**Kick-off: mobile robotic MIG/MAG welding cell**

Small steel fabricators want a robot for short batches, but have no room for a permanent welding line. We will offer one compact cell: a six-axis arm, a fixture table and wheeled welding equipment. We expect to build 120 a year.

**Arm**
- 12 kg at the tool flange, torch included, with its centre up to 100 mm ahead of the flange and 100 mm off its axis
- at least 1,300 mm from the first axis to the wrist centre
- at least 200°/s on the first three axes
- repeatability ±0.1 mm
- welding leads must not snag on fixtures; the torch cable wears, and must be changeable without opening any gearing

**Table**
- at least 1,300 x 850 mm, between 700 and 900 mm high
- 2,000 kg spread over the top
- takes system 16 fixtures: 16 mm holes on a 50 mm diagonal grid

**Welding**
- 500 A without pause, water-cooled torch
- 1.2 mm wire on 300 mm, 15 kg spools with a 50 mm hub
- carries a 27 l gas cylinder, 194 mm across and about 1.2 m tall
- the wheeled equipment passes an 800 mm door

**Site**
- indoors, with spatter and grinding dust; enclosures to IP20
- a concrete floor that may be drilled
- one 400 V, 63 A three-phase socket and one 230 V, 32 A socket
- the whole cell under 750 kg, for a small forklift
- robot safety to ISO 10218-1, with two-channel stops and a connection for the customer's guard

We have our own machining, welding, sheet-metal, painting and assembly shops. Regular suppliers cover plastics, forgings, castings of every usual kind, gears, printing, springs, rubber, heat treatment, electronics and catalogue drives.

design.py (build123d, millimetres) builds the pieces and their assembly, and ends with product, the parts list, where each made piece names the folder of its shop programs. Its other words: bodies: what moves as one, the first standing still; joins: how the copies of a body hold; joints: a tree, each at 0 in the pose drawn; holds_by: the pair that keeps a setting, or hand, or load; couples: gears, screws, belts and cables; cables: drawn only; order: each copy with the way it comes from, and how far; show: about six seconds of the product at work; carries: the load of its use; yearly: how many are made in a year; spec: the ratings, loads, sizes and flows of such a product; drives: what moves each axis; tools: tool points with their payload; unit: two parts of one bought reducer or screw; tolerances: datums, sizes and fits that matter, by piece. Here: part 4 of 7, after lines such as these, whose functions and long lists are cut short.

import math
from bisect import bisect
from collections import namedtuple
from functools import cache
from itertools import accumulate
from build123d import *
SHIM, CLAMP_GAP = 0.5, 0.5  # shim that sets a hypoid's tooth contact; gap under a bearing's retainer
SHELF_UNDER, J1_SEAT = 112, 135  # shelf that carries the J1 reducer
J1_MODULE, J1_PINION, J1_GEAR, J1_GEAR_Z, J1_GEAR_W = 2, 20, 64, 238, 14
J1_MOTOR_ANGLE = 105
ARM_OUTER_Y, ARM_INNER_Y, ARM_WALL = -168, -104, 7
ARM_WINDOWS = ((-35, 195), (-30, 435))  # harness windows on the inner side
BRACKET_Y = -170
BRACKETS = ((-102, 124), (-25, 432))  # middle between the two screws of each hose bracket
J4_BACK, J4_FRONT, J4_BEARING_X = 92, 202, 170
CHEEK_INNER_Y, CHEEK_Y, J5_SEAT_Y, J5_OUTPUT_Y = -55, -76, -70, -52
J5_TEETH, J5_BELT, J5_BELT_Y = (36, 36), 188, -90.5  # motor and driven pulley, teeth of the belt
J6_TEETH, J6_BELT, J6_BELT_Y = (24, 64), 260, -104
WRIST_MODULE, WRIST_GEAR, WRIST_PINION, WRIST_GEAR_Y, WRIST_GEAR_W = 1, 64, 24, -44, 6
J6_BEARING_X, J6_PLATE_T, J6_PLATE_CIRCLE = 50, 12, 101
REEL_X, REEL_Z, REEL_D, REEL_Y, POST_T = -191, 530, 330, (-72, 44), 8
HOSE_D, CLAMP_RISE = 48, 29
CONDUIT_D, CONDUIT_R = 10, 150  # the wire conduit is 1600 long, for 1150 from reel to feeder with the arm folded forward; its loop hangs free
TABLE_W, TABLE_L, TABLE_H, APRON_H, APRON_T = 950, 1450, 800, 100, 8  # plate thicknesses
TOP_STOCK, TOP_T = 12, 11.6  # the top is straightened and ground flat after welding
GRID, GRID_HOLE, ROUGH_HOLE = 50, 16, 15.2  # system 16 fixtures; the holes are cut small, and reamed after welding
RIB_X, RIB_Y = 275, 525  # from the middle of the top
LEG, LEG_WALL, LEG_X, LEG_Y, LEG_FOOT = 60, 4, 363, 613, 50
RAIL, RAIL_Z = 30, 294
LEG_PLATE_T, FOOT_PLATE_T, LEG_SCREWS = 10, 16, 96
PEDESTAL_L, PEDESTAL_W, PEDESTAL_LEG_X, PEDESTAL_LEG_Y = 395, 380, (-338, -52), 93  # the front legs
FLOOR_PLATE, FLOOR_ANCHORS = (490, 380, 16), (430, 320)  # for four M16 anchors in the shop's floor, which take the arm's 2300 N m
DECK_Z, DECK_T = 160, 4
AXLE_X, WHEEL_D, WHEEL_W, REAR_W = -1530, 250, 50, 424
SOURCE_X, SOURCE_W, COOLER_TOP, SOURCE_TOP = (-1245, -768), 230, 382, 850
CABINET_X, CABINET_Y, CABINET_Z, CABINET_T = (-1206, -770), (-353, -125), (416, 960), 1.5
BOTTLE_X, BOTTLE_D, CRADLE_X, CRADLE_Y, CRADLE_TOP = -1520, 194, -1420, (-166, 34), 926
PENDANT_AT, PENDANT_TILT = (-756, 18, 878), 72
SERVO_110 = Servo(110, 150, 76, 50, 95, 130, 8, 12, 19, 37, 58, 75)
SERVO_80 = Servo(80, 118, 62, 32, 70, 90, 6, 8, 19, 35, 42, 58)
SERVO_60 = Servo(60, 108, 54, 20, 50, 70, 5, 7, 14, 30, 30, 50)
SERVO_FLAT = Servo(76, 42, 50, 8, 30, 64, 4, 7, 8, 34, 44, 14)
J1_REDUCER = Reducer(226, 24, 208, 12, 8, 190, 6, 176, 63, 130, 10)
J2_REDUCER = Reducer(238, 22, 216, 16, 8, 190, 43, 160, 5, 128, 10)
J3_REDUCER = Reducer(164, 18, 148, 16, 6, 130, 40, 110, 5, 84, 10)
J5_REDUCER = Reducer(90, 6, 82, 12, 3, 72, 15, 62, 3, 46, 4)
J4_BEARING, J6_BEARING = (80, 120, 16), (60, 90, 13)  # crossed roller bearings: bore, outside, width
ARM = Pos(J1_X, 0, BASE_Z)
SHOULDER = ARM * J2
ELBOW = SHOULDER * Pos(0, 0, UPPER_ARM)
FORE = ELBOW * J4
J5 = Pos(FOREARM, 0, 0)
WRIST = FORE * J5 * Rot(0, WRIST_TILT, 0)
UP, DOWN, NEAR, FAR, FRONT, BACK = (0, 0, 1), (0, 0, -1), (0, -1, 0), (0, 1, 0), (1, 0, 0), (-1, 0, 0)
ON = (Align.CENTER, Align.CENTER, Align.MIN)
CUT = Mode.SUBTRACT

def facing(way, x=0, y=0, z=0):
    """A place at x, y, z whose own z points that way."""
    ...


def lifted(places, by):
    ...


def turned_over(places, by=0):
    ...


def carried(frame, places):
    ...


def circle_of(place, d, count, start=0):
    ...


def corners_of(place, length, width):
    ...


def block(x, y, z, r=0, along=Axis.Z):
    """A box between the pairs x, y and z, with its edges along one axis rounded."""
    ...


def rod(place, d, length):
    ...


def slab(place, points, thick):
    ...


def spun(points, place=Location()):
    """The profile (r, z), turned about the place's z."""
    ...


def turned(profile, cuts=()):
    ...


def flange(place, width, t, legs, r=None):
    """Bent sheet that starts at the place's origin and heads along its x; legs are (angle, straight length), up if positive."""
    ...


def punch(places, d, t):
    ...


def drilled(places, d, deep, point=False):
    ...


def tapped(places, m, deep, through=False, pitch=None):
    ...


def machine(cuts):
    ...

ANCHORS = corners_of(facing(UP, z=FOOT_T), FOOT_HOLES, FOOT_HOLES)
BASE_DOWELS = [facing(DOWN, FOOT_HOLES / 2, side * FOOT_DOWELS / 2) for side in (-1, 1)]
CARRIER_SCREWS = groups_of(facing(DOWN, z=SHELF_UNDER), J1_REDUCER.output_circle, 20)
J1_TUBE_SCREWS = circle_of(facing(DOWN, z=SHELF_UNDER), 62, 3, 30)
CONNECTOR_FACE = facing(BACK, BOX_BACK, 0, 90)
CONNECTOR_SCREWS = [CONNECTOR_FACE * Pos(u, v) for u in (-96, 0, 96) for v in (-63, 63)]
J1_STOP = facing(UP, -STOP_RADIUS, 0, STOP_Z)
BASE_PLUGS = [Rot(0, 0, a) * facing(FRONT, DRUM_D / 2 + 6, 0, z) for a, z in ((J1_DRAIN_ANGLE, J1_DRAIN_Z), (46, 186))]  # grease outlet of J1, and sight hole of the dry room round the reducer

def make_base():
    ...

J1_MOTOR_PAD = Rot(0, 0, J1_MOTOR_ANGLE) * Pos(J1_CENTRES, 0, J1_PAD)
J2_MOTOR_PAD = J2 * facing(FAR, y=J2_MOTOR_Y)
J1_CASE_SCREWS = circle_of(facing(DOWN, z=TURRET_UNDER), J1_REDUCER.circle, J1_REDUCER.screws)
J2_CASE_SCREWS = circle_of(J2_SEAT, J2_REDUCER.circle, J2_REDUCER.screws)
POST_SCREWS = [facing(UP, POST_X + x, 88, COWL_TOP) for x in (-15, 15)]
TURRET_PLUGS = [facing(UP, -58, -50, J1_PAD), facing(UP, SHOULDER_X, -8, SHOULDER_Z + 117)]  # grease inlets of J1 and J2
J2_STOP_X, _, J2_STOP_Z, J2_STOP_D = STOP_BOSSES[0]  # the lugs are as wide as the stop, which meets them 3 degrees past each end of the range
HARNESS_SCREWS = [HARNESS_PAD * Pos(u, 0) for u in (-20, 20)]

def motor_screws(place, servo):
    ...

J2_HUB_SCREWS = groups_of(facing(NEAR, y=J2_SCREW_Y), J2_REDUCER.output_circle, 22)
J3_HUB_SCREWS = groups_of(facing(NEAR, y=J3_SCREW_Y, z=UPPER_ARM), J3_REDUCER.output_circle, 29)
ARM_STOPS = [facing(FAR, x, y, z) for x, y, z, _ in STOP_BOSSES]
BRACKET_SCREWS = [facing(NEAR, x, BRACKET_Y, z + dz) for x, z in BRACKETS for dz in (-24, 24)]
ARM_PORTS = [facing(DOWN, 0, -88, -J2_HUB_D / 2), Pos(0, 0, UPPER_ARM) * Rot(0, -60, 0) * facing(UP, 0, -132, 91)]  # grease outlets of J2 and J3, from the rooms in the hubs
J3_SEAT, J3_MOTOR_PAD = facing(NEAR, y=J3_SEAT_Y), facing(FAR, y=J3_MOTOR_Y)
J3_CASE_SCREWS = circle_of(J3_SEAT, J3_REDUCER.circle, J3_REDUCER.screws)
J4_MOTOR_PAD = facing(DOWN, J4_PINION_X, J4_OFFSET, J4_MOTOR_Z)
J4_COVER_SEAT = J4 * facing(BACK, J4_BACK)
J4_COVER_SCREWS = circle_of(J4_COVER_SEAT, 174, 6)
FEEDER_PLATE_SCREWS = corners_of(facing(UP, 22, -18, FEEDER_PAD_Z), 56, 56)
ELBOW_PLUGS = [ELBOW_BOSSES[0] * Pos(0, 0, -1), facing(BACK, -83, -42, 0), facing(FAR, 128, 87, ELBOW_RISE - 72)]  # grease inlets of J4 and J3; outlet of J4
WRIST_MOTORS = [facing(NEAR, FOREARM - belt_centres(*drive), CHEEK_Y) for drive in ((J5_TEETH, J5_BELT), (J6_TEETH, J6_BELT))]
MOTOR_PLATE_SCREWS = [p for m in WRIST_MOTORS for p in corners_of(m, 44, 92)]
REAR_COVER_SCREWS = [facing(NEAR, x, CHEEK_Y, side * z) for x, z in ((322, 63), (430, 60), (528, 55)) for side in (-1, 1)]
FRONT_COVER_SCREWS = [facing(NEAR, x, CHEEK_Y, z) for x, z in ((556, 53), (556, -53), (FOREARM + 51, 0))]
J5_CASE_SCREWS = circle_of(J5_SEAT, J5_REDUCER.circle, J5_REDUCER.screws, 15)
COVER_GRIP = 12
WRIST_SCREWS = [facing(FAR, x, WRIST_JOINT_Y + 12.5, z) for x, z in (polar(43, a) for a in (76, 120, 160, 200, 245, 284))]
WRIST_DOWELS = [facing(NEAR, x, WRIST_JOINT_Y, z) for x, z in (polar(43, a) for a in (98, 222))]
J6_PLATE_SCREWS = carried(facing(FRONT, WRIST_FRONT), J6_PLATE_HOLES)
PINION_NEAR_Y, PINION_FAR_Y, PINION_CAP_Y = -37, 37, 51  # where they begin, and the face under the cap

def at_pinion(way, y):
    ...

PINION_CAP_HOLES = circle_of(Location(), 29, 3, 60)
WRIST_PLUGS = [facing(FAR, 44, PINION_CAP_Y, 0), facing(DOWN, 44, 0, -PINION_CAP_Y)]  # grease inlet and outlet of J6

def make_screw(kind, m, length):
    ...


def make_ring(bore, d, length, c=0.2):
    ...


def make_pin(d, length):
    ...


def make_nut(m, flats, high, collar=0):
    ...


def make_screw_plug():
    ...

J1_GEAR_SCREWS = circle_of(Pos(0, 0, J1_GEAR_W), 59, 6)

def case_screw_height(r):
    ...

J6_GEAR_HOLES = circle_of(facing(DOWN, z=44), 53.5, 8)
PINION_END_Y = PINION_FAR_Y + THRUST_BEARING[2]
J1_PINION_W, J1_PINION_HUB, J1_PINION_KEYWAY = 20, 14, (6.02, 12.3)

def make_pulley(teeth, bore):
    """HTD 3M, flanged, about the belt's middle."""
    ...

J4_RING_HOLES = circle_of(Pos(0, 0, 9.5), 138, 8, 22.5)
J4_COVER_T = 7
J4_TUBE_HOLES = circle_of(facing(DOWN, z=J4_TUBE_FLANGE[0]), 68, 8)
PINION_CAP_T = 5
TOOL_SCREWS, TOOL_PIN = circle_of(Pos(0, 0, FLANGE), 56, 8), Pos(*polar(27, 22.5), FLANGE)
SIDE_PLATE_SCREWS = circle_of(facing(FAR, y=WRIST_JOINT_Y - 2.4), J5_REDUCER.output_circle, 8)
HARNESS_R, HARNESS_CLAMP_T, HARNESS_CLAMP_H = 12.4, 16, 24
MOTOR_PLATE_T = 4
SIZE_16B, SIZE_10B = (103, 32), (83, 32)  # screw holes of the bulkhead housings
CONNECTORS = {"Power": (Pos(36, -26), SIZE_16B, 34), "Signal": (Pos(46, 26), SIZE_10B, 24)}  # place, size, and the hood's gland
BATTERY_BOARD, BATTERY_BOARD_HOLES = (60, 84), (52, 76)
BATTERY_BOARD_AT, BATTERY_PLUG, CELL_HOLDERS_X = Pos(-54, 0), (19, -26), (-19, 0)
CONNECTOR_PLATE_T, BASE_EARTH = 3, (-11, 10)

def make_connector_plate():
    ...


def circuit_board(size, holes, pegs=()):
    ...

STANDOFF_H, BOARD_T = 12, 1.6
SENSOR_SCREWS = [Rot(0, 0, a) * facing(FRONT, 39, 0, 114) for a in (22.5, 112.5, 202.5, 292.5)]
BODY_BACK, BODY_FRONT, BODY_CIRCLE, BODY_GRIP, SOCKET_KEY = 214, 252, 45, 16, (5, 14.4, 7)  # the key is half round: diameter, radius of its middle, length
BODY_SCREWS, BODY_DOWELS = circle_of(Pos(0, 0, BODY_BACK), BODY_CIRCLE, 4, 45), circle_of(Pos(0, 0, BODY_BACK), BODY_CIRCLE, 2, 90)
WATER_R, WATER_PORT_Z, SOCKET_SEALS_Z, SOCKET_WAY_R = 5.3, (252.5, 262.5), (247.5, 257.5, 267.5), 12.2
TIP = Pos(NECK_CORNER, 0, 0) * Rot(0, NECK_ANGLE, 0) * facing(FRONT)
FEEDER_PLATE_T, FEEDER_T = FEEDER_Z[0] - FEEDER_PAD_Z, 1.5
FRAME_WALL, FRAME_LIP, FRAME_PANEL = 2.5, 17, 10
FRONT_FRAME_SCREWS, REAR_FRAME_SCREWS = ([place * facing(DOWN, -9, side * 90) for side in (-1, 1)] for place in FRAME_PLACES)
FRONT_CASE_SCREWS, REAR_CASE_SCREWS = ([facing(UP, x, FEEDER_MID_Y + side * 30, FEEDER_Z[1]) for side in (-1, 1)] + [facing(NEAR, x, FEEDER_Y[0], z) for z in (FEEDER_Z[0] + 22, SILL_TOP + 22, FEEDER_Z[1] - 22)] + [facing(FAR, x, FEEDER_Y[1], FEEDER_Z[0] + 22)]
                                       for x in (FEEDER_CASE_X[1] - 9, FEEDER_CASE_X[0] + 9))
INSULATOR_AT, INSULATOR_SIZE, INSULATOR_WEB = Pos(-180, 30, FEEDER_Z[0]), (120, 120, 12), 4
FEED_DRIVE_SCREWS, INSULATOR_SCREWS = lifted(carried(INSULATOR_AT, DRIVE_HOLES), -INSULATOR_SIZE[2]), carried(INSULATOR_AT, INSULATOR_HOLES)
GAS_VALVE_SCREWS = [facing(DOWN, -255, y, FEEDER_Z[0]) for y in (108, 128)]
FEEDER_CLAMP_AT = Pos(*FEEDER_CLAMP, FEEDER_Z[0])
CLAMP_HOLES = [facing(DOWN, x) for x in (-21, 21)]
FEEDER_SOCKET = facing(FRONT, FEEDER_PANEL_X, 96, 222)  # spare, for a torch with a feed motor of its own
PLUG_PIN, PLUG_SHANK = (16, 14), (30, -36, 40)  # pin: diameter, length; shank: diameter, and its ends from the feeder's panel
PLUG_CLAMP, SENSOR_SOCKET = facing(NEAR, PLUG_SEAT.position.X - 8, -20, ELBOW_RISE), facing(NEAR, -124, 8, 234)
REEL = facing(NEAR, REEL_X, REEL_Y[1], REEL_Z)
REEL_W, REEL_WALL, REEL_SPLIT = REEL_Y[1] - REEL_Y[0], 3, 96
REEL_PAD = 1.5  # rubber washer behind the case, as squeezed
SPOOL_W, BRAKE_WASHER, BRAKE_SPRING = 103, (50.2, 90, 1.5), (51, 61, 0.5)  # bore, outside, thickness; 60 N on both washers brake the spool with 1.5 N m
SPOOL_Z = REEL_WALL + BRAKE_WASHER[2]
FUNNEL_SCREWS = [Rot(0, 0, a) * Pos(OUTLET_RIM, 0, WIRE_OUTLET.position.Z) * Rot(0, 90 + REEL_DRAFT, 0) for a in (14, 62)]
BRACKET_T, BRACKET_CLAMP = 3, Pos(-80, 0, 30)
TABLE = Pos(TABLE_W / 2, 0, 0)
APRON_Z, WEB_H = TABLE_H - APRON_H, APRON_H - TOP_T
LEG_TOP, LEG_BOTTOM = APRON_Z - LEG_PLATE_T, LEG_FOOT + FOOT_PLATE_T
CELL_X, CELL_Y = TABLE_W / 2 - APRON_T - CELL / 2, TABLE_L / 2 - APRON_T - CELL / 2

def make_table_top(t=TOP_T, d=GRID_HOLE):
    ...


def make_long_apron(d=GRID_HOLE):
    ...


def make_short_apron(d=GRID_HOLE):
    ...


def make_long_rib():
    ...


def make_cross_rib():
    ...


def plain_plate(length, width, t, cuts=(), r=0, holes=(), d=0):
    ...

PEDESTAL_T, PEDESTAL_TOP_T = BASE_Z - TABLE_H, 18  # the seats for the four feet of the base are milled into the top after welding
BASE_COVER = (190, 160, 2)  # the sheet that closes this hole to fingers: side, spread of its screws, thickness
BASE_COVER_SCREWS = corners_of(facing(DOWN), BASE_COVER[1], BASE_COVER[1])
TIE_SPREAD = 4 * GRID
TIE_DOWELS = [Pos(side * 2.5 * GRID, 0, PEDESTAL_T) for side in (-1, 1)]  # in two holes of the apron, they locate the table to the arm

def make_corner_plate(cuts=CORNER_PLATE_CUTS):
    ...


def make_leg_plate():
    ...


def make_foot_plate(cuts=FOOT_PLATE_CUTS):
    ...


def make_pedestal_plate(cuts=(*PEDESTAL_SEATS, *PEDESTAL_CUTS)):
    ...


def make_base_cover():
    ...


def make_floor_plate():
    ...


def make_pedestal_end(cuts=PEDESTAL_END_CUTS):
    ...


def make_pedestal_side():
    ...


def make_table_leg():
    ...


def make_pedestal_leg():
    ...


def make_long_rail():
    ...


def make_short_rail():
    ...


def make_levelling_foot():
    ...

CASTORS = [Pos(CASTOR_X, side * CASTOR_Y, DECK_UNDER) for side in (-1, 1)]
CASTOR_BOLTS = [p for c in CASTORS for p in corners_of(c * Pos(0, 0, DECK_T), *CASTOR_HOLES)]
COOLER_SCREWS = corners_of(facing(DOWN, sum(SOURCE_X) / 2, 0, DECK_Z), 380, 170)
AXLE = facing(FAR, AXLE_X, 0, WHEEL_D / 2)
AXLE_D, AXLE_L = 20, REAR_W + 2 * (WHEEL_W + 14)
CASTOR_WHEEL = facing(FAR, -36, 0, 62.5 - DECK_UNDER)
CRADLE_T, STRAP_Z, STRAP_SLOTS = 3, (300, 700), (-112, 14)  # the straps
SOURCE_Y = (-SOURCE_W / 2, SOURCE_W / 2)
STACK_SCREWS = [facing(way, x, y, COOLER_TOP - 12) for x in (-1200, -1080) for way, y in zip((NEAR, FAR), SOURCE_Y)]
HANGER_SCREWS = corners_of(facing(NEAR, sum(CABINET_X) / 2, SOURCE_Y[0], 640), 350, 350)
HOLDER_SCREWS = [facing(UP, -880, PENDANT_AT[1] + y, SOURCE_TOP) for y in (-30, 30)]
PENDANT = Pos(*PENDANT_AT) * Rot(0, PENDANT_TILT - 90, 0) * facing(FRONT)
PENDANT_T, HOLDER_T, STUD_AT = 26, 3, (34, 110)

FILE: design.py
def make_pendant_holder():
    t, lean = HOLDER_T, math.radians(PENDANT_TILT)
    back = (PENDANT * Pos(0, 0, -PENDANT_T)).position
    x = back.X + (back.Z - SOURCE_TOP) / math.tan(lean) - 2 * t / math.tan(lean / 2)  # where the bend begins
    with BuildPart() as holder:
        add(block((-896, x), (PENDANT_AT[1] - 55, PENDANT_AT[1] + 55), (SOURCE_TOP, SOURCE_TOP + t)))
        add(flange(Pos(x, PENDANT_AT[1], SOURCE_TOP), 110, t, [(180 - PENDANT_TILT, 140)]))
        punch(lifted(HOLDER_SCREWS, t), 6.6, t)
        add([block((side * STUD_AT[0] - 4.5, side * STUD_AT[0] + 4.5), (STUD_AT[1] - 4, 200), (-PENDANT_T - 9, 1 - PENDANT_T), 4.4).moved(PENDANT) for side in (-1, 1)], mode=CUT)
    return holder.part


# ---- Control cabinet
CABINET_MID = Vector(sum(CABINET_X) / 2, sum(CABINET_Y) / 2)
BACK_INSIDE = CABINET_Y[1] - CABINET_T
TRAY_RIM, DOOR_LIP = 16, 24
RAIL_W = 42
DOOR_RAILS = [facing(FAR, CABINET_MID.X, CABINET_Y[0], z) * Rot(0, 0, a) for z, a in ((CABINET_Z[0] + RAIL_W / 2, 180), (CABINET_Z[1] - RAIL_W / 2, 0))]  # below and above the door's opening
RAIL_HOLES = [Pos(u, 14, CABINET_T) for u in (-100, 100)]
SIDE_DOOR_SCREWS = [facing(NEAR, x, CABINET_Y[0], z) for x in (CABINET_X[0] + 18, CABINET_X[1] - 18) for z in (580, 796)]
DOOR_SCREWS = SIDE_DOOR_SCREWS + [p for rail in DOOR_RAILS for p in turned_over(carried(rail, RAIL_HOLES), -CABINET_T)]
WALL_HOLES = [facing(FRONT, CABINET_X[1], CABINET_Y[0] + 36, z) for z in (554, 782, 924)]
LID_SCREWS, FLOOR_SCREWS = ([facing(way, x, y, z) for way, x in zip((BACK, FRONT), CABINET_X) for y in (CABINET_Y[0] + 36, CABINET_Y[1] - 36)] for z in (CABINET_Z[1] - 8, CABINET_Z[0] + 8))
VENT = [facing(FRONT, CABINET_X[1], -222 + 9 * i, 540 + 9 * k) for i in range(8) for k in range(27)]
FILTER, FILTER_WINDOW, FILTER_LIP = (88, 260, 14), (68, 74), 5  # the mat behind the vent, as squeezed; it is drawn out of its frame over a low lip, toward the door
FILTER_AT = facing(FRONT, CABINET_X[1] - 2 * CABINET_T - FILTER[2], *tuple((VENT[0].position + VENT[-1].position) / 2)[1:])
LID_Z, FLOOR_Z = CABINET_Z[1] + CABINET_T, CABINET_Z[0] - CABINET_T
LID_TOP = LID_Z + CABINET_T
WATER_PORTS = [Pos(-1152, y, LID_TOP) for y in (-312, -274)]
# Every water joint lies in a box under the couplings, which is sealed to the lid; from there both hoses run in one piece, in a sealed conduit.
# The box drains through a spout and a hose that ends below the cabinet
WATER_BOX = ((CABINET_X[0] + CABINET_T, -1122), (-350, -224), (850, CABINET_Z[1]))
SPOUT = (10, 1, 30)  # diameter, wall, length
DRAIN = facing(BACK, CABINET_X[0], -235, WATER_BOX[2][0] + CABINET_T + SPOUT[0] / 2 - SPOUT[1])
INLET_GASKET = 1.2  # as squeezed
LOW_GLANDS = 448
GLAND_SPOTS = {"enable": (20, -160, LOW_GLANDS), "bus": (20, -205, LOW_GLANDS), "pendant": (25, -250, LOW_GLANDS), "current": (32, -205, 490), "gas": (20, -205, 535), "signal": (25, -160, 690), "power": (40, -215, 690),
               "flow": (20, -312, 875), "return": (20, -274, 875)}  # in the rear wall: thread, y, z
GLANDS = {name: facing(BACK, CABINET_X[0], y, z) for name, (_, y, z) in GLAND_SPOTS.items()} | {"conduit": facing(FRONT, WATER_BOX[0][1], -325, 890)}
GLAND_THREADS = {name: m for name, (m, _, _) in GLAND_SPOTS.items()} | {"conduit": 32}
GLAND_BORES, NUT_FLATS = {20: 13, 25: 17, 32: 21, 40: 28}, {16: 22, 20: 24, 22: 27, 25: 30, 32: 36, 40: 46}  # by thread, EN 60423
MAINS_INLET, MAIN_SWITCH, INLET_HOLES = facing(BACK, CABINET_X[0], -295, 510), facing(BACK, CABINET_X[0], -295, 600), (56, 56)
STOP_BUTTONS = [Pos(-880, y, LID_TOP) for y in (-314, -260)]
OUTLET, OUTLET_HOLES = Pos(-807, -298, LID_TOP), (52, 58)
LID_CONNECTOR = Pos(-846, -166, LID_TOP)
HOOD_X, HOOD_Y, HOOD_H, HOOD_SLOPE = (-1104, -922), (-342, -190), 62, 62
FAN, FAN_T, FAN_HOLES, FAN_BORE = 92, 25, 82.5, 88  # it draws air in through vent and filter, and blows it out under the hood
HOOD_SLOTS, HOOD_SLOT, HOOD_SILL = 14, (40, 8), 18  # the hood is shut toward the couplings, and lets the air out on its far side, above a sill
FAN_AT = facing(DOWN, sum(HOOD_X) / 2, sum(HOOD_Y) / 2, LID_Z)
# the units on the back wall: x, z, depth
UNITS = {"drive": ((-1116, -926), (630, 850), 170), "computer": ((-912, -826), (750, 890), 130), "supply": ((-1046, -992), (480, 600), 115), "contactors": ((-975, -875), (500, 590), 90),
         "feed": ((-866, -802), (544, 596), 60)}
EAR, EAR_T = 14, 2  # each unit hangs by two ears, on screws that are driven through the door into clinch nuts
SAFETY_BOARD, SAFETY_BOARD_HOLES = (120, 110), (112, 102)
SAFETY_BOARD_AT = facing(NEAR, -860, BACK_INSIDE, 672)
SAFETY_PLUGS = {"supply": (38, 46), "source": (14, 46), "computer": (-5, 46), "drive": (-32, 46), "contactors": (-36, -46), "pendant": (5, -46), "stops": (40, -46), "guard": (52, -24)}
HALF_TURN = Rot(0, 0, 180)
EARTHS = [  # the sheet and place of each stud; a wire joins each pair, and the last two go to the filter and to the base connector
    ("Cabinet body", facing(NEAR, -1120, BACK_INSIDE, 930)), ("Cabinet lid", facing(DOWN, -960, -165, LID_Z) * HALF_TURN),
    ("Cabinet body", facing(NEAR, -980, BACK_INSIDE, 440)), ("Cabinet floor", facing(UP, -810, -190, FLOOR_Z) * HALF_TURN),
    ("Cabinet body", facing(BACK, CABINET_X[1] - CABINET_T, -225, 470) * HALF_TURN), ("Cabinet door", facing(FAR, -940, CABINET_Y[0], 470)),
    ("Cabinet body", facing(NEAR, -795, BACK_INSIDE, 520) * HALF_TURN), ("Connector plate", ARM * CONNECTOR_FACE * facing(DOWN, *BASE_EARTH) * Rot(0, 0, -90))]


def punch_earths(piece):
    punch([place for sheet, place in EARTHS if sheet == piece], 6, CABINET_T)


def unit_screws(name):
    x, z, _ = UNITS[name]
    return corners_of(facing(NEAR, sum(x) / 2, BACK_INSIDE, sum(z) / 2), 0.6 * (x[1] - x[0]), z[1] - z[0] + EAR)


UNIT_SCREWS = [p for name in UNITS for p in unit_screws(name)]


def make_cabinet_body():
    t, (x0, x1), (y0, y1), (z0, z1) = CABINET_T, CABINET_X, CABINET_Y, CABINET_Z
    wall = facing(NEAR, CABINET_MID.X, y1, (z0 + z1) / 2)
    with BuildPart() as cabinet:
        add(block((x0 + 2 * t, x1 - 2 * t), (y1 - t, y1), (z0, z1)))
        for turn in (0, 180):
            add(flange(wall * Rot(0, 0, turn) * Pos((x1 - x0) / 2 - 2 * t, 0, 0), z1 - z0, t, [(90, y1 - y0 - 4 * t), (90, DOOR_LIP)]))
        punch(SIDE_DOOR_SCREWS + LID_SCREWS + FLOOR_SCREWS, 3.3, t)
        punch(VENT + WALL_HOLES + corners_of(MAINS_INLET, *INLET_HOLES), 4.5, t)
        punch([DRAIN], SPOUT[0] + 0.1, t)
        punch([MAINS_INLET], 50, t)
        punch([MAIN_SWITCH], 22.4, t)
        punch_earths("Cabinet body")
        for name in GLAND_SPOTS:
            punch([GLANDS[name]], GLAND_THREADS[name] + 0.4, t)
        punch(lifted(HANGER_SCREWS, SOURCE_Y[0] - BACK_INSIDE), 9, t)
        punch(UNIT_SCREWS, 5.4, t)
        punch(corners_of(SAFETY_BOARD_AT, *SAFETY_BOARD_HOLES), 3.4, t)
    return cabinet.part


def make_door_rail():
    return plain_plate(CABINET_X[1] - CABINET_X[0] - 4 * CABINET_T - 2 * DOOR_LIP, RAIL_W, CABINET_T, holes=RAIL_HOLES, d=3.3)


def make_water_box():
    """Open to the rear wall and the lid; its two corners are welded shut."""
    t, ((x0, x1), (y0, y1), (z0, z1)) = CABINET_T, WATER_BOX
    with BuildPart() as box:
        add(block((x0, x1 - 2 * t), (y0 + 2 * t, y1 - 2 * t), (z0, z0 + t)))
        add(flange(Pos(x1 - 2 * t, (y0 + y1) / 2, z0), y1 - y0 - 4 * t - 0.4, t, [(90, z1 - z0 - 2 * t)]))
        for y, turn in ((y0 + 2 * t, -90), (y1 - 2 * t, 90)):
            add(flange(Pos((x0 + x1) / 2 - t, y, z0) * Rot(0, 0, turn), x1 - x0 - 2 * t - 0.4, t, [(90, z1 - z0 - 2 * t)]))
        punch([GLANDS["conduit"]], GLAND_THREADS["conduit"] + 0.4, t)
    return box.part


def make_water_box_seal():
    """It rides on the edge of the box, and is drawn as the lid squeezes it."""
    t, ((x0, x1), (y0, y1), (_, z1)) = CABINET_T, WATER_BOX
    rim = lambda grow, z: block((x0, x1 + grow), (y0 - grow, y1 + grow), z) - block((x0 - 1, x1 - t - grow), (y0 + t + grow, y1 - t - grow), z)
    with BuildPart() as seal:
        add(rim(1, (z1 - 5, LID_Z)))
        add(rim(0, (z1 - 6, z1)), mode=CUT)
    return seal.part


def make_drain_spout():
    d, wall, length = SPOUT
    with BuildPart() as spout:
        Cylinder(d / 2, length, align=ON)
        Hole(d / 2 - wall)
    return spout.part


def make_filter_frame():
    t, (w, h, deep), (wide, high) = CABINET_T, FILTER, FILTER_WINDOW
    with BuildPart() as frame:
        add(block((t - w / 2, w / 2 - t), (t - h / 2, h / 2 - t), (0, t)))
        for turn, rise in ((0, deep - t), (180, FILTER_LIP)):
            add(flange(Rot(0, 0, turn) * Pos(w / 2 - t, 0, 0), h - 2 * t - 0.4, t, [(90, rise)]))
        for side in (-1, 1):
            add(flange(Pos(0, side * (h / 2 - t), 0) * Rot(0, 0, side * 90), w - 2 * t - 0.4, t, [(90, deep - t)]))
        add([block((-wide / 2, wide / 2), (y - high / 2, y + high / 2), (-1, t + 1), 3) for y in (-high - 8, 0, high + 8)], mode=CUT)
    return frame.part


def make_filter_mat():
    return plain_plate(*FILTER, r=2)


def make_inlet_gasket():
    return plain_plate(72, 72, INLET_GASKET, [drilled([Pos(0, 0, INLET_GASKET)], 50, 2)], 6, corners_of(Pos(0, 0, INLET_GASKET), *INLET_HOLES), 4.5)


def make_cabinet_door():
    with BuildPart() as door:
        add(block(CABINET_X, (CABINET_Y[0] - CABINET_T, CABINET_Y[0]), (CABINET_Z[0] + TRAY_RIM + 0.5, CABINET_Z[1] - TRAY_RIM - 0.5), 2, Axis.Y))
        punch(lifted(DOOR_SCREWS, CABINET_T), 4.8, CABINET_T)
        punch_earths("Cabinet door")
    return door.part


def tray(way, z, screws):
    """Lid or floor: its rim overlaps the body on all four sides, and its plate lies a bend radius off the body's edge."""
    t, length, width = CABINET_T, CABINET_X[1] - CABINET_X[0], CABINET_Y[1] - CABINET_Y[0]
    place = facing(way, CABINET_MID.X, CABINET_MID.Y, z)
    with BuildPart() as pan:
        add(block((t - length / 2, length / 2 - t), (t - width / 2, width / 2 - t), (0, t)).moved(place))
        for turn, reach, span in ((0, length, width), (90, width, length), (180, length, width), (270, width, length)):
            add(flange(place * Rot(0, 0, turn) * Pos(reach / 2 - t, 0, 0), span - 2 * t - 1, t, [(-90, TRAY_RIM)]))
        punch(lifted(screws, t), 4.8, t)
    return pan.part


def make_cabinet_lid():
    t = CABINET_T
    with BuildPart() as lid:
        add(tray(UP, LID_Z, LID_SCREWS))
        punch_earths("Cabinet lid")
        punch(WATER_PORTS, 16.4, t)
        punch(STOP_BUTTONS, 22.4, t)
        punch(turned_over(corners_of(FAN_AT, FAN_HOLES, FAN_HOLES), -t), 3.3, t)
        punch(corners_of(OUTLET, *OUTLET_HOLES), 4.5, t)
        punch([OUTLET], 44, t)
        punch(corners_of(LID_CONNECTOR, *SIZE_10B), 4.5, t)
        add(block((-34, 34), (-17, 17), (-5, 1), 3).moved(LID_CONNECTOR), mode=CUT)
        add([block((-half, half), (y - 3.5, y + 3.5), (-5, 1), 2).moved(FAN_AT) for y in range(-40, 41, 10) for half in [round(math.sqrt(FAN_BORE ** 2 / 4 - y * y))]], mode=CUT)  # too narrow for a finger
    return lid.part


def make_cabinet_floor():
    with BuildPart() as floor:
        add(tray(DOWN, FLOOR_Z, FLOOR_SCREWS))
        punch_earths("Cabinet floor")
    return floor.part


def hood_section():
    """The length of the hood's slanted sides, and half the width of its flat top."""
    t, a = CABINET_T, math.radians(HOOD_SLOPE)
    slant = (HOOD_H - t - t * (1 - math.cos(a))) / math.sin(a)
    return slant, (HOOD_Y[1] - HOOD_Y[0]) / 2 - slant * math.cos(a) - 2 * t * math.sin(a)


def make_cabinet_hood():
    t, (slant, half) = CABINET_T, hood_section()
    top = Pos(sum(HOOD_X) / 2, sum(HOOD_Y) / 2, LID_TOP + HOOD_H - t)
    with BuildPart() as hood:
        add(block((HOOD_X[0] - top.position.X, HOOD_X[1] - top.position.X), (-half, half), (0, t)).moved(top))
        for turn in (90, 270):
            add(flange(top * Rot(0, 0, turn) * Pos(half, 0, 0), HOOD_X[1] - HOOD_X[0], t, [(-HOOD_SLOPE, slant)]))
        side = top * Rot(0, 0, 90) * Pos(half, 0, -t) * Rot(0, HOOD_SLOPE, 0) * Pos(slant - HOOD_SILL, 0, t)
        add([block((-HOOD_SLOT[0], 0), (-HOOD_SLOT[1] / 2, HOOD_SLOT[1] / 2), (-1, t + 1), 2).moved(side * Pos(0, 12 * (k - (HOOD_SLOTS - 1) / 2))) for k in range(HOOD_SLOTS)], mode=CUT)
    return hood.part


def make_hood_end():
    t, a = CABINET_T, math.radians(HOOD_SLOPE)
    top = hood_section()[1] + t * math.tan(a / 2)
    foot = top + (HOOD_H - t) / math.tan(a)
    with BuildPart() as end:
        add(slab(Location(), [(-foot, 0), (foot, 0), (top, HOOD_H - t, t), (-top, HOOD_H - t, t)], t))
    return end.part


def make_cabinet_unit(name):
    x, z, depth = UNITS[name]
    with BuildPart() as unit:
        add([block(x, (BACK_INSIDE - depth, BACK_INSIDE), z, 3, Axis.Y), block((x[0] + 4, x[1] - 4), (BACK_INSIDE - EAR_T, BACK_INSIDE), (z[0] - EAR, z[1] + EAR), 3, Axis.Y)])
        add([block((at, at + 3), (BACK_INSIDE - depth - 1, BACK_INSIDE - depth + 8), (z[0] + 22, z[1] - 22)) for at in range(x[0] + 14, x[1] - 14, 14)], mode=CUT)
        punch(lifted(unit_screws(name), EAR_T), 4.5, EAR_T)
    return unit.part


def make_clinch_nut():
    return turned([(2, -0.9), (2.7, -0.9), (2.7, 0), (3.95, 0), (3.95, 2), (2, 2)])


INLET_CUTS = [tapped(corners_of(facing(DOWN), *INLET_HOLES), 4, 8, True)]


def make_mains_inlet():
    with BuildPart() as inlet:
        add([block((-36, 36), (-36, 36), (0, 8), 6), rod(Pos(0, 0, -32), 48, 32), rod(Location(), 64, 54)])
        add(rod(Pos(0, 0, 10), 58, 45), mode=CUT)
        add([rod(p, d, 36) for p, d in zip(circle_of(Pos(0, 0, 9), 25, 3, 90), (8, 6, 6))])  # pins, IEC 60309
        machine(INLET_CUTS)
    return inlet.part


def make_main_switch():
    with BuildPart() as switch:
        add([block((-24, 24), (-24, 24), (-52, -CABINET_T), 4), rod(Pos(0, 0, -CABINET_T), 22, 10)])
    return switch.part


def make_switch_handle():
    with BuildPart() as handle:
        add([block((-32, 32), (-32, 32), (0, 6), 6), rod(Location(), 52, 16), block((-26, 26), (-6, 6), (15, 32), 3)])
        add(rod(Location(), 22, 11), mode=CUT)
    return handle.part


OUTLET_CUTS = [tapped(corners_of(facing(DOWN), *OUTLET_HOLES), 4, 8)]
OUTLET_RISE = 25


def make_conduit_outlet():
    with BuildPart() as outlet:
        add(block((-34, 34), (-35, 35), (0, OUTLET_RISE + 26), 4, Axis.Z))
        chamfer(outlet.faces().sort_by(Axis.Z)[-1].edges(), 3)
        add(block((-26, 26), (-42, -30), (OUTLET_RISE + 13, OUTLET_RISE + 19), 2, Axis.X))  # latch
        add([block((x - 2, x + 2), (20, 40), (OUTLET_RISE + 18, OUTLET_RISE + 27)) for x in (-20, 0, 20)], mode=CUT)  # hinge
        add([rod(facing(FRONT, -24, 0, OUTLET_RISE), HOSE_D + 0.6, 70), rod(Pos(0, 0, -1), 44, OUTLET_RISE)], mode=CUT)
        machine(OUTLET_CUTS)
    return outlet.part


def make_fan_frame():
    with BuildPart() as frame:
        add(block((-FAN / 2, FAN / 2), (-FAN / 2, FAN / 2), (0, FAN_T), 4))
        add(rod(Location(), FAN_BORE, FAN_T), mode=CUT)
        add([rod(Location(), 37, 3), rod(Location(), 6, 18), block((-FAN / 2, FAN / 2), (-2, 2), (0, 3)), block((-2, 2), (-FAN / 2, FAN / 2), (0, 3))])  # motor and struts
        punch(corners_of(Pos(0, 0, FAN_T), FAN_HOLES, FAN_HOLES), 4.3, FAN_T)
    return frame.part


def make_fan_rotor():
    with BuildPart() as rotor:
        add(spun([(3.05, 3.2), (18.5, 3.2), (18.5, FAN_T - 0.5, 2), (0, FAN_T - 0.5), (0, 18.2), (3.05, 18.2)]))
        with PolarLocations(28, 7):
            with Locations((0, 0, 14)):
                Box(26, 22, 1.2, rotation=(45, 0, 0))
    return rotor.part


LUG_END = (26.5, 0, 2.8)  # where the wire leaves a ring terminal


def make_earth_stud():
    return turned([(0, 0), (3, 0), (3, 15.4), (2.4, 16), (0, 16)])


def make_earth_lug():
    with BuildPart() as lug:
        add([rod(Location(), 12, 1), block((0, 14), (-2.5, 2.5), (0, 1)), rod(facing(FRONT, 13, 0, LUG_END[2]), 5.4, LUG_END[0] - 13)])
        add(rod(Location(), 6.4, 3), mode=CUT)
    return lug.part


def make_safety_board():
    return circuit_board(SAFETY_BOARD, SAFETY_BOARD_HOLES)


@cache
def make_port(thread, d, high, bore=0):
    """A panel fitting with its thread through the sheet, which lies below z = 0."""
    r = bore / 2
    return turned([(r, -14), (thread / 2, -14), (thread / 2, 0), (0.42 * d, 0), (0.42 * d, 0.65 * high), (d / 2, 0.7 * high), (d / 2, high, 2), (r, high)])


def make_gland(m):
    return make_port(m, m + 10, 24, GLAND_BORES.get(m, CONDUIT_D))


def make_panel_nut(m):
    return make_nut(m, NUT_FLATS[m], 5)


# ======================================================================================================================
# Where the copies stand
# ======================================================================================================================
OVER = Rot(180, 0, 0)
J1_UNIT = ARM * Pos(0, 0, J1_SEAT)
J1_PHASE = Rot(0, 0, J1_MOTOR_ANGLE + 180 / J1_GEAR)
J1_GEAR_AT = ARM * Pos(0, 0, J1_GEAR_Z) * J1_PHASE
MOTORS = {
    1: (SERVO_110, ARM * J1_MOTOR_PAD * OVER * Rot(0, 0, 90)),
    2: (SERVO_110, ARM * J2_MOTOR_PAD * OVER * Rot(0, 0, 90)),
    3: (SERVO_80, ELBOW * J3_MOTOR_PAD * OVER * Rot(0, 0, 90)),
    4: (SERVO_60, ELBOW * J4_MOTOR_PAD * OVER),
    5: (SERVO_FLAT, FORE * WRIST_MOTORS[0]),
    6: (SERVO_FLAT, FORE * WRIST_MOTORS[1]),
}
M1, M2, M3, M4, M5, M6 = (place for _, place in MOTORS.values())
J1_PINION_Z = SERVO_110.shaft_length + 1 - J1_PINION_W
J4_BEARING_AT = FORE * facing(FRONT, J4_BEARING_X)
J4_GEAR_AT = FORE * facing(BACK, J4_BEARING_X)
J4_COVER_AT = ELBOW * J4_COVER_SEAT
J6 = WRIST * facing(FRONT)
J6_SHAFT_AT = WRIST * facing(FAR, y=WRIST_GEAR_Y)
J6_PINION_AT = WRIST * at_pinion(FAR, 0) * Rot(0, 0, 180 / WRIST_PINION)
TORCH_TIP = WRIST * TIP
BEARING_688 = (8, 16, 5)
SMALL_BEARINGS = {"inner": J6_SHAFT_AT * Pos(0, 0, -6), "outer": J6_SHAFT_AT * Pos(0, 0, -52.5)}
PINION_CAP_AT = WRIST * at_pinion(FAR, PINION_CAP_Y)
PULLEYS = {  # teeth, bore, place
    "J5 motor pulley": (J5_TEETH[0], 8, M5 * Pos(0, 0, CHEEK_Y - J5_BELT_Y)),
    "J5 driven pulley": (J5_TEETH[1], 22, FORE * J5 * facing(NEAR, y=J5_BELT_Y)),
    "J6 motor pulley": (J6_TEETH[0], 8, M6 * Pos(0, 0, CHEEK_Y - J6_BELT_Y)),
    "J6 driven pulley": (J6_TEETH[1], 8, WRIST * facing(NEAR, y=J6_BELT_Y)),
}
CONNECTOR_PLATE = ARM * CONNECTOR_FACE
BATTERY_BOARD_PLACE, SAFETY_BOARD_PLACE = (place * Pos(0, 0, STANDOFF_H) for place in (CONNECTOR_PLATE * BATTERY_BOARD_AT * OVER, SAFETY_BOARD_AT))
BATTERY_POSTS = corners_of(CONNECTOR_PLATE * BATTERY_BOARD_AT * OVER, *BATTERY_BOARD_HOLES)
SAFETY_POSTS = corners_of(SAFETY_BOARD_AT, *SAFETY_BOARD_HOLES)
QUARTERS = [(1, 1), (-1, 1), (-1, -1), (1, -1)]
LEGS = [TABLE * Pos(u * LEG_X, v * LEG_Y) for u, v in QUARTERS]
PEDESTAL_LEGS = [Pos(x, side * PEDESTAL_LEG_Y) for x in PEDESTAL_LEG_X for side in (-1, 1)]
PEDESTAL_ENDS = [facing(FRONT, x, 0, TABLE_H - APRON_H / 2) for x in (-PEDESTAL_T, -PEDESTAL_L)]
TIES = corners_of(PEDESTAL_ENDS[0] * Pos(0, 0, PEDESTAL_T + APRON_T), TIE_SPREAD, GRID)
HOSE_BRACKETS = [SHOULDER * facing(NEAR, x, BRACKET_Y, z) for x, z in BRACKETS]
STOP_SLEEVE, J2_STOP_SLEEVE = (12.2, 24, 11), (20.2, J2_STOP_D, 20)
BASE_CONNECTORS = {name: CONNECTOR_PLATE * place * Pos(0, 0, CONNECTOR_PLATE_T) for name, (place, _, _) in CONNECTORS.items()}
WHEELS = [AXLE * Pos(0, 0, side * (REAR_W + WHEEL_W + 5) / 2) for side in (-1, 1)]
WORK_TERMINAL = facing(BACK, 0, 5 * GRID, APRON_Z + GRID / 2)  # in a hole of the rear apron

PLACES = {
    "Long apron": [TABLE * Rot(0, 0, a) * facing(FRONT, TABLE_W / 2 - APRON_T, 0, APRON_Z) for a in (0, 180)],
    "Short apron": [TABLE * Rot(0, 0, a) * facing(NEAR, 0, APRON_T - TABLE_L / 2, APRON_Z) for a in (0, 180)],
    "Long rib": [TABLE * facing(FRONT, side * RIB_X - APRON_T / 2, 0, APRON_Z) for side in (-1, 1)],
    "Cross rib": [TABLE * facing(NEAR, 0, side * RIB_Y + APRON_T / 2, APRON_Z) for side in (-1, 1)],
    "Corner plate": [TABLE * Pos(u * CELL_X, v * CELL_Y, APRON_Z) * Rot(0, 0, 90 * k) for k, (u, v) in enumerate(QUARTERS)],
    "Leg plate": lifted(LEGS, LEG_TOP),
    "Table leg": lifted(LEGS, LEG_BOTTOM),
    "Pedestal leg": lifted(PEDESTAL_LEGS, FLOOR_PLATE[2]),
    "Foot plate": lifted(LEGS, LEG_FOOT),
    "Levelling foot": LEGS,
    "Foot lock nut": lifted(LEGS, LEG_FOOT - 8),
    "Long rail": [TABLE * facing(FAR, side * LEG_X, LEG / 2 - LEG_Y, RAIL_Z) for side in (1, -1)],
    "Short rail": [TABLE * facing(FRONT, LEG / 2 - LEG_X, side * LEG_Y, RAIL_Z) for side in (1, -1)],
    "Pedestal end": PEDESTAL_ENDS,
    "Pedestal side": [facing(way, -PEDESTAL_L / 2, way[1] * (PEDESTAL_W / 2 - APRON_T), TABLE_H - APRON_H / 2) for way in (NEAR, FAR)],
    "Tie washer": TIES,
    "Table dowel": carried(PEDESTAL_ENDS[0], lifted(TIE_DOWELS, -PEDESTAL_T)),
    "Base dowel": carried(ARM, turned_over(BASE_DOWELS, 9.5)),
    "Base plug": carried(ARM, BASE_PLUGS),
    "Elbow grease plug": carried(ELBOW, ELBOW_PLUGS),
    "Arm grommet": [SHOULDER * facing(FAR, x, ARM_INNER_Y, z) for x, z in ARM_WINDOWS],
    "Turret grease plug": carried(ARM, TURRET_PLUGS),
    "Battery board spacer": BATTERY_POSTS,
    "Safety board spacer": SAFETY_POSTS,
    "Wrist grease plug": carried(WRIST, WRIST_PLUGS),
    "Arm grease plug": carried(SHOULDER, lifted(ARM_PORTS, -1)),
    "Sensor dowel": carried(J6, lifted(BODY_DOWELS, -5)),
    "Socket seal": [J6 * Pos(0, 0, z) for z in SOCKET_SEALS_Z],
    "Insulator nut": carried(ELBOW, turned_over(INSULATOR_SCREWS, -INSULATOR_SIZE[2])),
    "Reel brake washer": [ARM * REEL * Pos(0, 0, z) for z in (REEL_WALL, SPOOL_Z + SPOOL_W)],

    "Reel outlet nut": carried(ARM * REEL, turned_over(FUNNEL_SCREWS, -REEL_WALL - 0.05)),
    "Hood end": [facing(FRONT, x, sum(HOOD_Y) / 2, LID_TOP) for x in (HOOD_X[1] - CABINET_T, HOOD_X[0])],
    "Door rail": DOOR_RAILS,
    "Clinch nut": turned_over(UNIT_SCREWS, -CABINET_T),
    "Hose bracket": HOSE_BRACKETS,
    "Arm hose clamp": [p * BRACKET_CLAMP for p in HOSE_BRACKETS],
    "Motor plate": [M5, M6],
    "Frame nut": carried(ELBOW, turned_over(FRONT_FRAME_SCREWS + REAR_FRAME_SCREWS, -FRAME_WALL - 0.1)),
    "Frame insert": carried(ELBOW, turned_over(FRONT_CASE_SCREWS + REAR_CASE_SCREWS, -FEEDER_T - FRAME_WALL - 0.16)),
    "Wrist dowel": carried(WRIST, lifted(WRIST_DOWELS, -7.2)),
    "Cart wheel": WHEELS,
    "Axle cap": [facing(way, AXLE_X, way[1] * (AXLE_L / 2 - 9.5), WHEEL_D / 2) for way in (NEAR, FAR)],
    "Castor plate": CASTORS,
    "Castor fork": CASTORS,
    "Castor wheel": [p * CASTOR_WHEEL for p in CASTORS],
    "Castor nut": turned_over(CASTOR_BOLTS, -DECK_T - 3),
    "Bottle strap": [Pos(BOTTLE_X, 0, z) for z in STRAP_Z],
    "Cabinet spacer": HANGER_SCREWS,
    "Cabinet stop button": STOP_BUTTONS,
    "Button nut": turned_over(STOP_BUTTONS, -CABINET_T),
    **{f"M{m} gland": [GLANDS[name] for name in GLANDS if GLAND_THREADS[name] == m] for m in GLAND_BORES},
    **{f"M{m} gland nut": turned_over([GLANDS[name] for name in GLANDS if GLAND_THREADS[name] == m], -CABINET_T) for m in GLAND_BORES},
    "Coupling nut": turned_over(WATER_PORTS, -CABINET_T),
    "Terminal nut": turned_over([WORK_TERMINAL], -APRON_T),
    "Earth stud": [place * Pos(0, 0, -(CONNECTOR_PLATE_T if sheet == "Connector plate" else CABINET_T)) for sheet, place in EARTHS],
    "Earth lug": [place for _, place in EARTHS],
    "Earth nut": [place * Pos(0, 0, 1) for _, place in EARTHS],
}
CAP, BUTTON, GRUB, TAPPING = "ISO4762", "ISO7380", "ISO4026", "TAPPING"
SCREWS = {  # kind, thread, length, places
    "Leg screw": (CAP, 10, 20, [p for leg in LEGS for p in corners_of(leg * facing(DOWN, z=LEG_TOP), LEG_SCREWS, LEG_SCREWS)]),
    "Tie screw": (CAP, 12, 25, lifted(TIES, 2.5)),
    "Base cover screw": (BUTTON, 5, 10, lifted(carried(Pos(-PEDESTAL_L / 2, 0, TABLE_H), BASE_COVER_SCREWS), BASE_COVER[2])),
    "Anchor screw": (CAP, 16, 40, carried(ARM, ANCHORS)),
    "Carrier screw": (CAP, 10, 40, carried(ARM, CARRIER_SCREWS)),
    "J1 tube screw": (CAP, 4, 12, carried(ARM, lifted(J1_TUBE_SCREWS, 4))),
    "J1 stop screw, thread lock": (CAP, 12, 30, [ARM * J1_STOP * Pos(0, 0, STOP_SLEEVE[2])]),
    "Connector plate screw": (CAP, 5, 12, carried(ARM, lifted(CONNECTOR_SCREWS, CONNECTOR_PLATE_T))),
    "Base connector screw": (BUTTON, 4, 10, [p for place, size, _ in CONNECTORS.values() for p in corners_of(CONNECTOR_PLATE * place * OVER, *size)]),
    "Battery spacer screw": (BUTTON, 3, 8, turned_over(BATTERY_POSTS, -CONNECTOR_PLATE_T)),
    "Battery board screw": (BUTTON, 3, 6, lifted(BATTERY_POSTS, STANDOFF_H + BOARD_T)),
    "J1 case screw": (CAP, 8, 35, carried(ARM, lifted(J1_CASE_SCREWS, J1_REDUCER.flange_t))),
    "Centre gear screw, thread lock": (CAP, 5, 20, carried(J1_GEAR_AT, J1_GEAR_SCREWS)),
    "J1 pinion screw, thread lock": (CAP, 6, 16, [M1 * Pos(0, 0, SERVO_110.shaft_length + 3)]),
    **{f"J{n} motor screw": (CAP, s.screw, length, motor_screws(place * OVER * Pos(0, 0, s.flange), s)) for (n, (s, place)), length in zip(MOTORS.items(), (22, 25, 20, 25))},
    "Harness clamp screw": (CAP, 5, 25, carried(ARM, lifted(HARNESS_SCREWS, HARNESS_CLAMP_T))),
    "J2 case screw": (CAP, 8, 25, carried(ARM, lifted(J2_CASE_SCREWS, case_screw_height(J2_REDUCER)))),
    "J2 input screw, thread lock": (CAP, 6, 50, [M2 * Pos(0, 0, SERVO_110.shaft_length + 40)]),
    "J2 hub screw": (CAP, 10, 40, carried(SHOULDER, J2_HUB_SCREWS)),
    "J3 case screw": (CAP, 6, 25, carried(ELBOW, lifted(J3_CASE_SCREWS, case_screw_height(J3_REDUCER)))),
    "J3 input screw, thread lock": (CAP, 6, 50, [M3 * Pos(0, 0, SERVO_80.shaft_length + 40)]),
    "J3 hub screw": (CAP, 10, 35, carried(SHOULDER, J3_HUB_SCREWS)),
    "J2 stop screw, thread lock": (CAP, 20, 50, carried(SHOULDER, lifted(ARM_STOPS[:1], J2_STOP_SLEEVE[2]))),
    "J3 stop screw, thread lock": (CAP, 12, 30, carried(SHOULDER, lifted(ARM_STOPS[1:], STOP_SLEEVE[2]))),
    "Bracket screw, thread lock": (BUTTON, 6, 12, carried(SHOULDER, lifted(BRACKET_SCREWS, BRACKET_T))),
    "Arm clamp screw": (BUTTON, 6, 12, [p * BRACKET_CLAMP * hole * Pos(0, 0, BRACKET_T) for p in HOSE_BRACKETS for hole in CLAMP_HOLES]),
    "J4 ring screw": (CAP, 5, 20, carried(J4_BEARING_AT * Pos(0, 0, J4_BEARING[2]), J4_RING_HOLES)),
    "J4 gear screw, thread lock": (CAP, 5, 35, carried(FORE * facing(FRONT), J4_TUBE_HOLES)),
    "Rear cover screw": (CAP, 5, 16, carried(ELBOW, lifted(J4_COVER_SCREWS, J4_COVER_T))),
    "J5 case screw": (CAP, 3, 12, carried(FORE, lifted(J5_CASE_SCREWS, J5_REDUCER.flange_t))),
    "Wrist motor screw, thread lock": (BUTTON, 4, 10, [p for m in (M5, M6) for p in motor_screws(m * Pos(0, 0, MOTOR_PLATE_T), SERVO_FLAT)]),
    "Motor plate screw, thread lock": (CAP, 4, 12, carried(FORE, lifted(MOTOR_PLATE_SCREWS, MOTOR_PLATE_T))),
    "Forearm cover screw": (CAP, 4, 20, carried(FORE, lifted(REAR_COVER_SCREWS + FRONT_COVER_SCREWS, COVER_GRIP))),
    **{f"{name} screw, thread lock": (GRUB, 3, 3, [place * facing(BACK, -bore / 2 - 3)]) for name, (_, bore, place) in PULLEYS.items()},
    "J5 output screw, thread lock": (BUTTON, 4, 12, carried(WRIST, SIDE_PLATE_SCREWS)),
    "Wrist screw": (CAP, 5, 20, carried(WRIST, WRIST_SCREWS)),
    "J6 plate screw": (BUTTON, 4, 20, carried(WRIST, lifted(J6_PLATE_SCREWS, J6_PLATE_T + CLAMP_GAP))),
    "J6 pinion screw, thread lock": (BUTTON, 4, 10, [J6_PINION_AT * Pos(0, 0, PINION_END_Y + 1.5)]),
    "Pinion cap screw, thread lock": (CAP, 3, 12, carried(PINION_CAP_AT, lifted(PINION_CAP_HOLES, PINION_CAP_T + CLAMP_GAP))),
    "J6 gear screw, thread lock": (CAP, 3, 12, carried(J6, J6_GEAR_HOLES)),
    "Adaptor screw": (CAP, 4, 16, carried(J6, lifted(TOOL_SCREWS, 8))),
    "Sensor screw, thread lock": (BUTTON, 4, 10, carried(J6, lifted(SENSOR_SCREWS, 4))),
    "Torch body screw, thread lock": (CAP, 4, 25, carried(J6, lifted(BODY_SCREWS, BODY_GRIP))),
    "Feeder plate screw, thread lock": (CAP, 8, 16, carried(ELBOW, lifted(FEEDER_PLATE_SCREWS, FEEDER_PLATE_T))),
    "Frame screw": (BUTTON, 4, 16, carried(ELBOW, lifted(FRONT_FRAME_SCREWS + REAR_FRAME_SCREWS, FEEDER_PLATE_T))),
    "Feeder case screw": (BUTTON, 4, 8, carried(ELBOW, FRONT_CASE_SCREWS + REAR_CASE_SCREWS)),
    "Feed drive screw, thread lock": (BUTTON, 6, 12, carried(ELBOW, lifted(FEED_DRIVE_SCREWS, INSULATOR_WEB))),
    "Plug clamp screw": (CAP, 8, 16, [FORE * facing(NEAR, PLUG_CLAMP.position.X, -PLUG_PIN[0] / 2 - 16)]),
    "Insulator screw": (BUTTON, 6, 30, carried(ELBOW, lifted(INSULATOR_SCREWS, FEEDER_PLATE_T))),
    "Feeder clamp screw, thread lock": (BUTTON, 6, 12, carried(ELBOW * FEEDER_CLAMP_AT, lifted(CLAMP_HOLES, FEEDER_PLATE_T))),
    "Gas valve screw": (BUTTON, 4, 12, carried(ELBOW, lifted(GAS_VALVE_SCREWS, FEEDER_PLATE_T))),
    "Socket screw": (BUTTON, 3, 8, corners_of(ELBOW * FEEDER_SOCKET, 26, 26)),
    "Post screw, thread lock": (CAP, 10, 25, carried(ARM, lifted(POST_SCREWS, POST_T))),
    "Reel axle screw, thread lock": (CAP, 12, 25, turned_over([ARM * REEL], -POST_T - REEL_PAD)),
    "Reel outlet screw": (BUTTON, 4, 12, carried(ARM * REEL, lifted(FUNNEL_SCREWS, REEL_WALL))),
    "Reel lid screw": (BUTTON, 8, 20, [ARM * REEL * Pos(0, 0, REEL_W + 1.8)]),
    "Castor screw": (BUTTON, 8, 20, CASTOR_BOLTS),
    "Cooler screw": (BUTTON, 8, 16, lifted(COOLER_SCREWS, DECK_T)),
    "Stack screw": (BUTTON, 6, 12, lifted(STACK_SCREWS, 3)),
    "Holder screw": (BUTTON, 6, 12, lifted(HOLDER_SCREWS, HOLDER_T)),
    "Hanger screw": (CAP, 8, 25, lifted(HANGER_SCREWS, SOURCE_Y[0] - BACK_INSIDE)),
    "Unit screw": (BUTTON, 4, 8, lifted(UNIT_SCREWS, EAR_T)),
    "Inlet screw": (BUTTON, 4, 10, turned_over(corners_of(MAINS_INLET, *INLET_HOLES), -CABINET_T)),
    "Safety spacer screw": (BUTTON, 3, 6, turned_over(SAFETY_POSTS, -CABINET_T)),
    "Safety board screw": (BUTTON, 3, 6, lifted(SAFETY_POSTS, STANDOFF_H + BOARD_T)),
    "Outlet screw": (BUTTON, 4, 8, corners_of(OUTLET * OVER * Pos(0, 0, CABINET_T), *OUTLET_HOLES)),
    "Lid connector screw": (BUTTON, 4, 8, corners_of(LID_CONNECTOR * OVER * Pos(0, 0, CABINET_T), *SIZE_10B)),
    "Fan screw": (TAPPING, 4.2, 32, corners_of(FAN_AT * Pos(0, 0, FAN_T), FAN_HOLES, FAN_HOLES)),
    "Rim screw": (TAPPING, 4.2, 9.5, lifted(LID_SCREWS + FLOOR_SCREWS, CABINET_T)),
    "Door screw": (TAPPING, 4.2, 9.5, lifted(DOOR_SCREWS, CABINET_T)),
}
PLACES.update({name: screw[3] for name, screw in SCREWS.items()})


def each(name, piece):
    return [place * piece for place in PLACES[name]]


def screws(name):
    return each(name, make_screw(*SCREWS[name][:3]))


def pulley(name):
    teeth, bore, place = PULLEYS[name]
    return place * make_pulley(teeth, bore)


if __name__ == "__main__":
    assembly = Compound(children=[
        TABLE * Pos(0, 0, TABLE_H - TOP_T) * make_table_top(),  # Table top-1
        *each("Long apron", make_long_apron()),  # Long apron
        *each("Short apron", make_short_apron()),  # Short apron
        *each("Long rib", make_long_rib()),  # Long rib
        *each("Cross rib", make_cross_rib()),  # Cross rib
        *each("Corner plate", make_corner_plate()),  # Corner plate
        *each("Leg plate", make_leg_plate()),  # Leg plate
        *each("Table leg", make_table_leg()),  # Table leg
        *each("Pedestal leg", make_pedestal_leg()),  # Pedestal leg
        *each("Foot plate", make_foot_plate()),  # Foot plate
        *each("Levelling foot", make_levelling_foot()),  # Levelling foot
        *each("Long rail", make_long_rail()),  # Long rail
        *each("Short rail", make_short_rail()),  # Short rail
        *each("Pedestal end", make_pedestal_end()),  # Pedestal end
        *each("Pedestal side", make_pedestal_side()),  # Pedestal side
        *each("Foot lock nut", make_nut(16, 24, 8)),  # Foot lock nut
        *each("Tie washer", make_ring(13, 24, 2.5)),  # Tie washer
        Pos(-PEDESTAL_L / 2, 0, TABLE_H) * make_pedestal_plate(),  # Pedestal plate-1
        Pos(-PEDESTAL_L / 2, 0, TABLE_H - BASE_COVER[2]) * make_base_cover(),  # Base cover-1
        Pos(sum(PEDESTAL_LEG_X) / 2, 0, 0) * make_floor_plate(),  # Floor plate-1
        *each("Table dowel", make_pin(GRID_HOLE, 26)),  # Table dowel
        ARM * make_base(),  # Base-1
        *each("Base dowel", make_pin(12, 24)),  # Base dowel
        *each("Base plug", make_screw_plug()),  # Base plug
        ARM * J1_STOP * make_ring(*STOP_SLEEVE),  # J1 stop sleeve-1
        CONNECTOR_PLATE * make_connector_plate(),  # Connector plate-1
